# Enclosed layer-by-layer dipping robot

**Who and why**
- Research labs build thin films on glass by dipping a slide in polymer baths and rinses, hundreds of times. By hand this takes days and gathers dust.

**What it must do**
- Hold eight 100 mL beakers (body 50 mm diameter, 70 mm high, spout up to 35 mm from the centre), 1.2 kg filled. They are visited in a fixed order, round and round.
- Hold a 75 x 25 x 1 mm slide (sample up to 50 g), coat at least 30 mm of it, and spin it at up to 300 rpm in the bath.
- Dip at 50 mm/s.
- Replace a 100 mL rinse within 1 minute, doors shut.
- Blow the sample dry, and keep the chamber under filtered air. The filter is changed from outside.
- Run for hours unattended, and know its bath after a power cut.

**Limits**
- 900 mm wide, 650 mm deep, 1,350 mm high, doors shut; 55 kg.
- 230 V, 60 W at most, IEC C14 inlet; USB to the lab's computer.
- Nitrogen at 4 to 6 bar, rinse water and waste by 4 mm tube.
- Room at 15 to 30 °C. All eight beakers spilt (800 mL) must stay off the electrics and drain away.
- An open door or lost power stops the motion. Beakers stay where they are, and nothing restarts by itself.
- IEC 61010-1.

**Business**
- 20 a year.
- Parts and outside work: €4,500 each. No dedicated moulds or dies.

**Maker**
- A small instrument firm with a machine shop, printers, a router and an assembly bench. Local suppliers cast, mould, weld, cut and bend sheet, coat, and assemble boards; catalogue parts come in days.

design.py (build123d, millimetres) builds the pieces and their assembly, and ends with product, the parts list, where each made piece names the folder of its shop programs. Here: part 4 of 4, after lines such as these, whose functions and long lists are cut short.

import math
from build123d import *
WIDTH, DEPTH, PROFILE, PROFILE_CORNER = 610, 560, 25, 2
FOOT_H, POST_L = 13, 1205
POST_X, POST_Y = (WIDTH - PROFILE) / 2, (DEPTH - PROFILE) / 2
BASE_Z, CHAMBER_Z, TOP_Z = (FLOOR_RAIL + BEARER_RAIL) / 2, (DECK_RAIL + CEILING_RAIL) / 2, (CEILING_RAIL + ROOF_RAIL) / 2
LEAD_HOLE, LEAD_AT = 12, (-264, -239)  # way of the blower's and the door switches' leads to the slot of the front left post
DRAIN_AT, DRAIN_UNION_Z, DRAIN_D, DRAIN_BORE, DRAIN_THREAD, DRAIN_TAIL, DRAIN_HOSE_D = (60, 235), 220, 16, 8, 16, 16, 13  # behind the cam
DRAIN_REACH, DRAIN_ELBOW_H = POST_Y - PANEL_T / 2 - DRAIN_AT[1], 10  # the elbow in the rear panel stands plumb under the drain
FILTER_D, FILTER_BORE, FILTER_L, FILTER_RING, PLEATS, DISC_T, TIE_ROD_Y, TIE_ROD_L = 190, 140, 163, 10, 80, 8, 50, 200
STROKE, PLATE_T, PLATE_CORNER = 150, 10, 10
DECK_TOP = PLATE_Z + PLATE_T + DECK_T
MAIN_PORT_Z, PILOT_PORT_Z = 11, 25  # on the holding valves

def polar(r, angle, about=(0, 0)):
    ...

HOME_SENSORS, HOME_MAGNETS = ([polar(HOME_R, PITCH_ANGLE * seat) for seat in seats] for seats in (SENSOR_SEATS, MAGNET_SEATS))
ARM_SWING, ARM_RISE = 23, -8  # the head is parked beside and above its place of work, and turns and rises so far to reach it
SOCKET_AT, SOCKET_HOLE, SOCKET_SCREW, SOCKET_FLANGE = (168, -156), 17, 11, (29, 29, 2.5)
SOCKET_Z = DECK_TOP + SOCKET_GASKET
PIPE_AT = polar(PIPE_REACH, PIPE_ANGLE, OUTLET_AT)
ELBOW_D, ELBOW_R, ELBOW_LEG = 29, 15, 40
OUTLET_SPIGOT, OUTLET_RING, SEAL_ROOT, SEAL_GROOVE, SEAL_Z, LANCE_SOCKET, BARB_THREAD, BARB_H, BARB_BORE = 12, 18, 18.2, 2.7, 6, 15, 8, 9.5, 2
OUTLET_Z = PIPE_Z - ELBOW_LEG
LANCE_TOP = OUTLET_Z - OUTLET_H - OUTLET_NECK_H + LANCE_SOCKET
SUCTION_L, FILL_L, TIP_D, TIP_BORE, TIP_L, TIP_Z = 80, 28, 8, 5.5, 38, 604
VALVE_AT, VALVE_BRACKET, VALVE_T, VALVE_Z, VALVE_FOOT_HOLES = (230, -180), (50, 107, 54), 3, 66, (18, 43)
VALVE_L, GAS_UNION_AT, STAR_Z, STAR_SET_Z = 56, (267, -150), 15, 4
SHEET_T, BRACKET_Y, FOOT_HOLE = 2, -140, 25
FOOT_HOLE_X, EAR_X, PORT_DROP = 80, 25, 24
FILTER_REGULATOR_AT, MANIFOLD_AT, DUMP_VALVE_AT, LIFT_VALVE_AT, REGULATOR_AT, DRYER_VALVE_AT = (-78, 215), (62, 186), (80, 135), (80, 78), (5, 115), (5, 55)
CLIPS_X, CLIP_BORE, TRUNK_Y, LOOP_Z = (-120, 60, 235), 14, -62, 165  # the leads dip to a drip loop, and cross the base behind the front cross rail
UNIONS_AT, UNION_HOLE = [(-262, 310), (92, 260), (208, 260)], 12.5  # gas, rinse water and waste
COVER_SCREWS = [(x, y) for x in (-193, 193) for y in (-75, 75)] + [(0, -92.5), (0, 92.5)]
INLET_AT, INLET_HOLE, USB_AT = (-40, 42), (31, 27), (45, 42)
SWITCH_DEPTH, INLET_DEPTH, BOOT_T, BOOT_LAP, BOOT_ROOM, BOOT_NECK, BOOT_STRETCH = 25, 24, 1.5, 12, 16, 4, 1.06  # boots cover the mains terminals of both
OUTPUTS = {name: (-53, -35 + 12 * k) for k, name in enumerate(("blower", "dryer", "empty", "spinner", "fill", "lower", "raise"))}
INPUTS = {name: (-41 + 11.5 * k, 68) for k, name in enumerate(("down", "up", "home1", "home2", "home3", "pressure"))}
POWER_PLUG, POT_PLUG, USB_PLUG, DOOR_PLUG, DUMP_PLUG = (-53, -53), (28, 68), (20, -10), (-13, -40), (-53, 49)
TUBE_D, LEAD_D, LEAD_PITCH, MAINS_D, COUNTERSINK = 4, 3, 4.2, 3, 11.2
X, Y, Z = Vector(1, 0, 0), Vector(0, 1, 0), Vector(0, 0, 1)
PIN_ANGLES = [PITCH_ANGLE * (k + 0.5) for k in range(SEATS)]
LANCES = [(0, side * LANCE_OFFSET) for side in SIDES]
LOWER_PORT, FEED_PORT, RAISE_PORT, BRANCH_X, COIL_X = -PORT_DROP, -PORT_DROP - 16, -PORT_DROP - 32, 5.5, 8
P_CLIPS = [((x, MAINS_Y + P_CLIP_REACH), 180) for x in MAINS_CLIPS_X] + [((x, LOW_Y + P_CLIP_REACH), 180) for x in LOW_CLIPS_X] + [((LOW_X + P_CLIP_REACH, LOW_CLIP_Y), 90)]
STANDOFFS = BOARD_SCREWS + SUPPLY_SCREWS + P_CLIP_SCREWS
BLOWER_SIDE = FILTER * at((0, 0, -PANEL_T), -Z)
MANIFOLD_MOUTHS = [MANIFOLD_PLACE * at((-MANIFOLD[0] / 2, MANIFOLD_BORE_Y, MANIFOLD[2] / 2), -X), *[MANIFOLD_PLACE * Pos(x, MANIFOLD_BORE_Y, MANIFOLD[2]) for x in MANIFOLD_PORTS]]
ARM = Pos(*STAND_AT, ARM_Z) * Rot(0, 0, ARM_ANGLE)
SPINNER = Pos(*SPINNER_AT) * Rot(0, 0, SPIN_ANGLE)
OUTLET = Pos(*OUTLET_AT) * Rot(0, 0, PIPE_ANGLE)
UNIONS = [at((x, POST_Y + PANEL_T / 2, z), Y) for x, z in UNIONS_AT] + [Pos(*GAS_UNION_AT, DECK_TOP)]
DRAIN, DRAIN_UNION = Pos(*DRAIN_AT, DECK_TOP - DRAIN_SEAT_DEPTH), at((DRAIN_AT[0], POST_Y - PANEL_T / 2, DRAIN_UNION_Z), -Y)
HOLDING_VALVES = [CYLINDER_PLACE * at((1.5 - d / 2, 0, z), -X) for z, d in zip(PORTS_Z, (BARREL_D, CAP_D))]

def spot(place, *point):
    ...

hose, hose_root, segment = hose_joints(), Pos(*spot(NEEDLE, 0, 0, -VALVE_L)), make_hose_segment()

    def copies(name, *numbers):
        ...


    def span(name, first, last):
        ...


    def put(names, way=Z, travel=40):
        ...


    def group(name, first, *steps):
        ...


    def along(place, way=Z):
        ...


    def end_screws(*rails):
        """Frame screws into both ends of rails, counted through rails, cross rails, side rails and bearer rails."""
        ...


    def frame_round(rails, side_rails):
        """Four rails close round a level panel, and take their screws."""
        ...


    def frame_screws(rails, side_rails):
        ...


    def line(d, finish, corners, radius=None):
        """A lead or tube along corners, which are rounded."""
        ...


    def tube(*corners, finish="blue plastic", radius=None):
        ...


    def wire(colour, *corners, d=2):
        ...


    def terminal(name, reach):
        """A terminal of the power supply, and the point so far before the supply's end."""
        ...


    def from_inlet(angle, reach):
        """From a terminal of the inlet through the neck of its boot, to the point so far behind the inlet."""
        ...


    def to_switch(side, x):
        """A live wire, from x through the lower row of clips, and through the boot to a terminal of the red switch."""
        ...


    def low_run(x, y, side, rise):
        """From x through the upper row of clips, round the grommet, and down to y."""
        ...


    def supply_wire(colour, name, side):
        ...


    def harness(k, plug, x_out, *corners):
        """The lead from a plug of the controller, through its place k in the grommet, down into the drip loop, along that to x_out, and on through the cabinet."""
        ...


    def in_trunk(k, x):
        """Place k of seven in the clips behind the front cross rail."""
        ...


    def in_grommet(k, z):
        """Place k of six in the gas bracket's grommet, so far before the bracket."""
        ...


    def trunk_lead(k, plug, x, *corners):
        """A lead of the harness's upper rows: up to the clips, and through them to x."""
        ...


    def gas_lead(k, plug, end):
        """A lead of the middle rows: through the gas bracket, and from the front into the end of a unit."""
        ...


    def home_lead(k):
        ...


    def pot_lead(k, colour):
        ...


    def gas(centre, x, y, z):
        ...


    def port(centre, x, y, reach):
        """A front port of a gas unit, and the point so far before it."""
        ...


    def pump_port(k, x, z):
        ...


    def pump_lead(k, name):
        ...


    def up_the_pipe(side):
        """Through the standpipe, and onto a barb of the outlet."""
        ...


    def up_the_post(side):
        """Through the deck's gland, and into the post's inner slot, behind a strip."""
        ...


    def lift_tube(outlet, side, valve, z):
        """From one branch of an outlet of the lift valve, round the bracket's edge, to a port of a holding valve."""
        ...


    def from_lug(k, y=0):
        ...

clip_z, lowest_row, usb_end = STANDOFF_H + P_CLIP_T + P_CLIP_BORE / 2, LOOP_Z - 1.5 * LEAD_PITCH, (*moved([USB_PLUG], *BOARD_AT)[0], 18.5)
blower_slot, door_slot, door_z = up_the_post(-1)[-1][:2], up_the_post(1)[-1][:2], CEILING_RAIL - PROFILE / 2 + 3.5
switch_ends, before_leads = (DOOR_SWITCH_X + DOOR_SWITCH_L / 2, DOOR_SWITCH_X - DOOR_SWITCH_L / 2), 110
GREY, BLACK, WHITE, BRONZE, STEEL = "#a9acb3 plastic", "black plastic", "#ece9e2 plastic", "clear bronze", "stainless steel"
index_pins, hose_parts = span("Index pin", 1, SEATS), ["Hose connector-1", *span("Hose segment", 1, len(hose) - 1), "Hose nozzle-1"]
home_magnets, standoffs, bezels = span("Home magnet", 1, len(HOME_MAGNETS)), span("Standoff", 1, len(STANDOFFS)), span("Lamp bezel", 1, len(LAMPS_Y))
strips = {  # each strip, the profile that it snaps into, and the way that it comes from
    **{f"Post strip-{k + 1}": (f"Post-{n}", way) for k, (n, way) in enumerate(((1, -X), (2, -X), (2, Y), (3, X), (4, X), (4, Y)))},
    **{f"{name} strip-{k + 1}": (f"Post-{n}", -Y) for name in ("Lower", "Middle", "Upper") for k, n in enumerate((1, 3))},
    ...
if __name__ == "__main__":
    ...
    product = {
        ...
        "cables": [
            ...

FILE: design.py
            harness(3, OUTPUTS["blower"], -240, (-240, -60, lowest_row), (-250, -70, 332), *up_the_post(-1), (*blower_slot, 900), (PROFILE - POST_X - 6, blower_slot[1], 920), (*LEAD_AT, 945), (*LEAD_AT, 990),
                    (-222, -60, TOP_Z), (-222, 0, TOP_Z), spot(BLOWER_SIDE, 0, 0, DISC_T + 38)),
            gas_lead(0, INPUTS["pressure"], spot(MANIFOLD_MOUTHS[3], 0, 0, 36)),
            gas_lead(1, DUMP_PLUG, gas(DUMP_VALVE_AT, 0, 5, 30)),
            gas_lead(2, OUTPUTS["dryer"], gas(DRYER_VALVE_AT, 0, 5, 30)),
            gas_lead(3, OUTPUTS["lower"], gas(LIFT_VALVE_AT, -COIL_X, 5, 30)),
            gas_lead(4, OUTPUTS["raise"], gas(LIFT_VALVE_AT, COIL_X, 5, 30)),
            trunk_lead(0, OUTPUTS["spinner"], SOCKET_AT[0], (SOCKET_AT[0], TRUNK_Y - 2, 340), (*SOCKET_AT, 340), (*SOCKET_AT, SOCKET_Z - 16)),
            *[home_lead(k) for k in range(len(HOME_SENSORS))],
            pump_lead(0, "fill"),
            pump_lead(1, "empty"),
            wire("brown", *from_inlet(165, 32), *to_switch(-1, -147), d=MAINS_D),
            wire("brown", *terminal("live", 10), *to_switch(1, -144), d=MAINS_D),
            wire("blue", *from_inlet(285, 27), *terminal("neutral", 6)[::-1], d=MAINS_D),
            wire("green", *from_inlet(45, 29), (-150, -14, 42), (-168, -14, 36), (-168, -14, 3.5), from_lug(0)[0]),
            wire("green", *from_lug(1, -1), (-186, -24, 18), (-150, -29.5, 18), *terminal("earth", 8)[::-1]),
            wire("green", *from_lug(1, 1), (-195, 10, 8), (-180, 75, 25), *from_lug(3)[::-1]),
            wire("green", *from_lug(2), *terminal("bond", 26)[::-1]),
            supply_wire("red", "plus", 1),
            supply_wire("black", "minus", -1),
            wire("grey", (-179, *USB_AT), (-160, *USB_AT), *low_run(-125, -25, 0, 1.25), (80, -25, 46), (usb_end[0], -25, 46), (usb_end[0], -25, usb_end[2]), usb_end, d=3.5),
            *[pot_lead(k, colour) for k, colour in enumerate(("red", "yellow", "black"), -1)],
            tube(spot(UNIONS[0], 0, 0, -19), spot(UNIONS[0], 0, 0, -60), (-277, BRACKET_Y - 12.5, UNIONS_AT[0][1]), gas(FILTER_REGULATOR_AT, -49, -PORT_DROP, 12.5), gas(FILTER_REGULATOR_AT, -30, -PORT_DROP, 12.5)),
            tube(gas(FILTER_REGULATOR_AT, 30, -PORT_DROP, 12.5), spot(MANIFOLD_MOUTHS[0], 0, 0, 12)),
            tube(spot(MANIFOLD_MOUTHS[1], 0, 0, 12), spot(MANIFOLD_MOUTHS[1], 0, 0, 35), *port(REGULATOR_AT, -13, -PORT_DROP, 60)[::-1]),
            tube(spot(MANIFOLD_MOUTHS[2], 0, 0, 12), spot(MANIFOLD_MOUTHS[2], 0, 0, 35), *port(DUMP_VALVE_AT, -13, -PORT_DROP, 60)[::-1]),
            tube(*port(DUMP_VALVE_AT, 13, -PORT_DROP, before_leads), *port(LIFT_VALVE_AT, 0, FEED_PORT, before_leads)[::-1]),
            tube(*port(REGULATOR_AT, 13, -PORT_DROP, 56), *port(DRYER_VALVE_AT, 13, -PORT_DROP, 56)[::-1]),
            tube(*port(DRYER_VALVE_AT, -13, -PORT_DROP, before_leads), in_grommet(5, before_leads), in_grommet(5, -74), in_trunk(6, in_grommet(5, 0)[0]), in_trunk(6, GAS_UNION_AT[0]),
                 (GAS_UNION_AT[0], TRUNK_Y + 2, 330), (*GAS_UNION_AT, 330), spot(UNIONS[3], 0, 0, -19)),
            tube(spot(UNIONS[3], 0, 0, 10), (*GAS_UNION_AT, DECK_TOP + VALVE_Z - 15)),
            lift_tube(RAISE_PORT, 1, HOLDING_VALVES[0], MAIN_PORT_Z), lift_tube(RAISE_PORT, -1, HOLDING_VALVES[1], PILOT_PORT_Z),
            lift_tube(LOWER_PORT, 1, HOLDING_VALVES[1], MAIN_PORT_Z), lift_tube(LOWER_PORT, -1, HOLDING_VALVES[0], PILOT_PORT_Z),
            tube(*pump_port(0, -10, UNIONS_AT[1][1]), spot(UNIONS[1], 0, 0, -19), finish=WHITE),
            tube(*pump_port(0, 10, 240), (*PIPE_AT, 240), *up_the_pipe(1), finish=WHITE, radius=ELBOW_R),
            tube(*pump_port(1, -10, 230), (PIPE_AT[0] + 6, PIPE_AT[1], 230), *up_the_pipe(-1), finish=WHITE, radius=ELBOW_R),
            tube(*pump_port(1, 10, UNIONS_AT[2][1]), spot(UNIONS[2], 0, 0, -19), finish=WHITE),
            line(DRAIN_HOSE_D, WHITE, [spot(DRAIN, 0, 0, -DRAIN_THREAD - 1), spot(DRAIN_UNION, 0, DRAIN_ELBOW_H + 1, DRAIN_REACH)]),
        ],
        "order": [
            group("posts", span("Post", 1, 4), put(span("Foot", 1, 4), -Z)),
            group("manifold", "Manifold", put("Push-in fitting", -X), put(copies("Push-in fitting", 2, 3) + ["Pressure switch-1"], -Y)),
            group("gas", "Gas bracket", put(span("Clinch nut", 11, 22), Y), put(span("Clinch nut", 23, 24)), put("Gas grommet", -Y),
                  put(["Filter regulator-1", "Dump valve-1", "Lift valve-1", "Dryer regulator-1", "Dryer valve-1"], -Y), put("@manifold", -Y), put(span("Unit screw", 1, 10) + copies("Manifold screw", 1, 2), -Y)),
            group("pumps", "Pump bracket", put(span("Clinch nut", 25, 28), Y), put(span("Clinch nut", 29, 30)), put(copies("Pump", 1, 2), -Y, 70), put(span("Unit screw", 11, 14), -Y)),
            group("floor", "Floor", put("@gas"), put("@pumps"), put(span("Wave washer", 1, 4), -Z), put(span("Floor screw", 1, 4), -Z), *frame_round((1, 2), (1, 2)),
                  put(copies("Slot nut", 1), -X, 130), put(copies("Slot nut", 2), X, 160), put(copies("Panel block", 1, 2)), put(copies("Block screw", 1, 2)), *frame_screws((1, 2), (1, 2))),
            group("controller", "Controller", put(span("Lamp", 1, 6), -X)),
            group("cover", "Box cover", put("Cover stud", -X), put(copies("Earth lug", 4), X), put(copies("Bonding nut", 2), X)),
            group("control box", "Control box", put(standoffs + ["Earth stud-1"], X), put(span("Clinch nut", 1, 4), -X, 10),
                  *[{"put": [name], "path": [(10, 0, 0), (0, x / 5, -y / 4), (-40, 0, 0)]} for name, (x, y) in zip(span("Clinch nut", 5, 10), COVER_SCREWS)],
                  put("Face plate", -Y), put(bezels, -Y),  # a bezel snaps in while it is empty, and its lamp then locks the barbs
                  {"put": span("P-clip", 1, len(P_CLIPS)), "path": [(-10, 0, 0), (0, 0, 15), (-80, 0, 0)]},
                  {"put": ["@controller"], "path": [(0, 7, 0), (-8, 0, 0), (0, 23, 0), (0, 0, -10), (-90, 0, 0)]}, put("Power supply", -X, 80), put(span("Standoff screw", 1, len(STANDOFFS)), -X, 80),
                  put("Earth lug", -X, 80), put("Earth nut", -X, 80), put(copies("Earth lug", 2), -X, 80), put(copies("Earth lug", 3), -X, 80), put("Bonding nut", -X, 80),
                  put(["Mains inlet-1", "USB socket-1"], Y), put(["Power switch-1", "Power button-1"], -Y), put(["Potentiometer-1", "Potentiometer shaft-1"], Y), put("Potentiometer nut", -Y),
                  *[{"put": [name], "path": [(0, way * (BOOT_LAP + 2), 0), (-60, 0, 0)]} for name, way in (("Inlet boot-1", -1), ("Switch boot-1", 1))],
                  put(["Speed knob-1", "Knob cap-1"], -Y), put("Left panel", X), put(span("Box washer", 1, 4), X), put(span("Box screw", 1, 4), X), put("Grommet", -X, 80), put("@cover", -X), put(span("Cover screw", 1, 6), -X)),
            group("rear panel", "Rear panel", put(span("Bulkhead union", 1, 3), Y), put(span("Union nut", 1, 3) + ["Drain union-1"], -Y), put(copies("Drain nut", 2), Y)),
            group("front bearer", copies("Rail", 3), put(copies("Slot nut", 3), X, 160), put(copies("Slot nut", 4), -X, 130), put(copies("Panel block", 3, 4), -Z), put(copies("Block screw", 3, 4), -Z), *end_screws(3)),
            group("rear bearer", copies("Rail", 4), *end_screws(4)),
            group("cylinder", ["Cylinder barrel-1", "Piston rod-1"], put(copies("Reed switch", 2), -Z, 200), put(copies("Reed switch", 1), -Z, 50), put(copies("Holding valve", 1, 2), -Y)),
            group("rear cross rail", copies("Cross rail", 2), *end_screws(12)),
            group("front cross rail", "Cross rail", put(span("Cable clip", 1, len(CLIPS_X)), Y, 10), *end_screws(11)),
            group("lift bed", "Mechanism plate", put("@rear cross rail", -Z), put("@front cross rail", -Z), put(span("Plate washer", 1, 4), -Z), put(span("Plate screw", 1, 4), -Z),
                  put(span("Home sensor", 1, 3), -Z), put(span("Sensor nut", 1, 3), -Z), put(copies("Bearer rail", 1), Y, 370), put(copies("Bearer rail", 2), Y, 370), *end_screws(21, 22)),
            group("deck", "Deck", put("Socket gasket"), put(["Deck socket-1", "Deck gland-1", "Drain-1", "Bulkhead union-4", "Valve bracket-1"]), put(span("Socket screw", 1, 4) + copies("Valve bracket screw", 1, 2)),
                  put(span("Socket nut", 1, 4) + copies("Valve bracket nut", 1, 2) + ["Union nut-4", "Gland nut-1", "Drain nut-1"], -Z), *frame_round((5, 6), (3, 4)), *frame_screws((5, 6), (3, 4))),
            group("collar", "Collar nut", put("Collar gasket", -Z)),
            group("pipe foot", "Pipe foot", put("Foot seal", -Z)),
            group("hub", "Hub", put(["Bearing inner ring-1", "Bearing outer ring-1"], -Z), put(["Bearing inner ring-2", "Bearing outer ring-2"]), put(home_magnets, -Z)),
            group("platform", "Platform disc", *[put([name], (*polar(1, angle), 0), 20) for name, angle in zip(index_pins, PIN_ANGLES)]),
            group("holder", "Sample holder", put("Spinner shaft"), put(["Holder set screw-1", "Slide screw-1"], along(SPINNER, X))),
            group("head", "Arm", put(["Spinner motor-1", "Motor shaft-1"], Z, 60), put("Pinch screw", along(ARM, -Y)), put("Motor cap"), {"put": ["Motor tie-1"], "in_place": "tied"},
                  put("@holder", -Z), put("Shaft set screw", along(SPINNER, X))),
            group("outlet", "Outlet plug", put(["Suction lance-1", "Fill lance-1"], -Z), put("Suction tip", -Z), put(copies("Barb", 1, 2)), put("Outlet seal")),
            group("standpipe", copies("Elbow", 2), put("Cross pipe", along(OUTLET, X)), put("Elbow", along(OUTLET, X)), put("Riser", -Z)),
            group("ceiling", "Ceiling", put("Ceiling grommet"), *frame_round((7, 8), (5, 6)), put(copies("Slot nut", 5), X, 300), put("Door switch", -X, 230), put(copies("Door switch", 2), X, 230),
                  put("Magnetic catch", -Z), put("Catch screw", -Z), *frame_screws((7, 8), (5, 6))),
            group("blower", "Blower plate", put("Blower", X), put(span("Blower screw", 1, 4), X), put(copies("Tie rod", 1, 2), -X), put("Filter wall", -X, 210),
                  put("Filter spigot", -X, 200), put(copies("Washer", 1, 2), -X, 200), put(copies("Tie rod nut", 1, 2), -X, 200), put(copies("Tie rod nut", 3, 4), -X, 60),
                  put(copies("Filter spigot", 2), -X, 60), put(copies("Tie rod nut", 5, 6), -X, 60)),
            group("roof", "Roof", *frame_round((9, 10), (7, 8)), *frame_screws((9, 10), (7, 8))),
            *[group(name, copies("Door", k), *[put([f"Post leaf-{n}", f"Door leaf-{n}"], -Y) for n in (2 * k - 1, 2 * k)], put(span("Door washer", 4 * k - 3, 4 * k), Y), put(span("Door screw", 4 * k - 3, 4 * k), Y),
                    put(copies("Door pull", k), -Y), put(span("Pull nut", 2 * k - 1, 2 * k) + copies("Strike", k), Y), put(copies("Door magnet", k))) for k, name in ((1, "left door"), (2, "right door"))],
            {"put": ["@posts"]},
            # The rails slide down the posts by their screw heads, which are then tightened through the key holes
            *[put(name, Z, POST_L) for name in ("@floor", "@control box", "@rear panel", "Right panel", "@front bearer", "@rear bearer", "@lift bed", "@deck")],
            {"put": ["Deck sealant-1"], "in_place": "poured"},
            # The cylinder goes in, and comes out, through the service opening. Spindle and rod nut are locked against each other before the hub covers them
            {"put": ["@cylinder"], "path": [(0, 0, -80), (0, -DEPTH, 0)]}, put("@collar", Z, 50),
            put("Rod nut"), put("Spindle"), put("@hub", Z, 50), put("Circlip"), put("@platform"), put("Seat disc"), put(span("Platform screw", 1, 4)),
            {"put": ["Index cam-1"], "path": [(0, 0, 2), (0, 40, 0)]}, *[{"put": names, "path": [(0, 0, -70), (0, -DEPTH, 0)]} for names in (copies("Cam washer", 1, 2), copies("Cam screw", 1, 2))],
            put("@pipe foot"), put(span("Screw seal", 1, 3)), put(span("Pipe foot screw", 1, 3)),
            put("Stand flange"), put(span("Flange screw", 1, 3)), put("Stand rod"), put("Flange set screw", -Y),
            put(["Needle valve-1", "Valve stem-1"], Y), put("Valve nut", -Y), put("Star knob", -Y), put("Knob set screw", X, 15),
            put("Hose connector", Y, 15), *[put([name], along(place), 12) for name, place in zip(hose_parts[1:], hose)],
            {"put": copies("Cable tie", 1, 2), "in_place": "tied"}, put("Stop collar", Z, 110), put("@head", Z, 110), put("Arm clamp screw", along(ARM, -X)), put("Motor plug"), put("@standpipe"), put("@outlet", -Z, 30),
            put(copies("Side window", 1, 2) + ["Rear window-1"], Z, 830), put("@ceiling", Z, 300), put("@blower", Z, 260), put(copies("Top wall", 1, 2) + ["Top side wall-1"], Z, 260), put("@roof"),
            put("Hatch"), put(span("Hatch screw", 1, 4)),
            *[put(copies("Slot nut", *numbers), Z, 780) for numbers in ((6, 13), (7, 12), (8, 11), (9, 10))],
            put(span("Post cap", 1, 4)), *[put([name], way, 10) for name, (_, way) in strips.items()],
            put(["Filter ring-1", "Filter pleats-1", "Filter gasket-1"], -X, 200), put("Filter disc", -X), put(copies("Sealing washer", 1, 2), -X), put(copies("Filter nut", 1, 2), -X),
            put("@left door", -Y), put("@right door", -Y), put(span("Hinge screw", 1, 8), -Y),
            {"put": ["Drip tray-1"], "path": [(0, 0, 35), (0, -200, 0)]}, put("Service panel", -Y), put(span("Panel screw", 1, 4) + ["Nameplate-1"], -Y),
        ],
        "show": [
            {"move": {"left door": 130, "right door": 130}, "seconds": 0.6}, {"move": {"head.turn": ARM_SWING, "head.slide": ARM_RISE}, "seconds": 0.5}, {"move": {"left door": 0, "right door": 0}, "seconds": 0.6},
            {"move": {"lift": STROKE}, "seconds": 1}, {"move": {"spin": 720}, "seconds": 0.8, "steady": True}, {"move": {"lift": 0}, "seconds": 1},
            {"move": {"lift": STROKE}, "seconds": 1}, {"move": {"spin": 1440}, "seconds": 0.8, "steady": True}, {"move": {"lift": 0}, "seconds": 1},
        ],
        "spec": {"grams": 45000, "volts": 230, "watts": 60, "flows": [
            {"of": "nitrogen", "bar": 1, "in": (*GAS_UNION_AT, DECK_TOP + VALVE_Z - 10), "out": spot(hose_root * hose[-1], 0, 0, 20), "open": {"dryer flow": 960}, "shut": {"dryer flow": -240}, "bore": 1},
            *[{"of": "water", "bar": 0.2, "in": spot(OUTLET, *place, OUTLET_Z + OUTLET_SPIGOT + BARB_H - 1), "out": spot(OUTLET, *place, LANCE_TOP - lance + 2), "bore": BARB_BORE}
              for place, lance in zip(LANCES, (SUCTION_L, FILL_L))]]},
    }
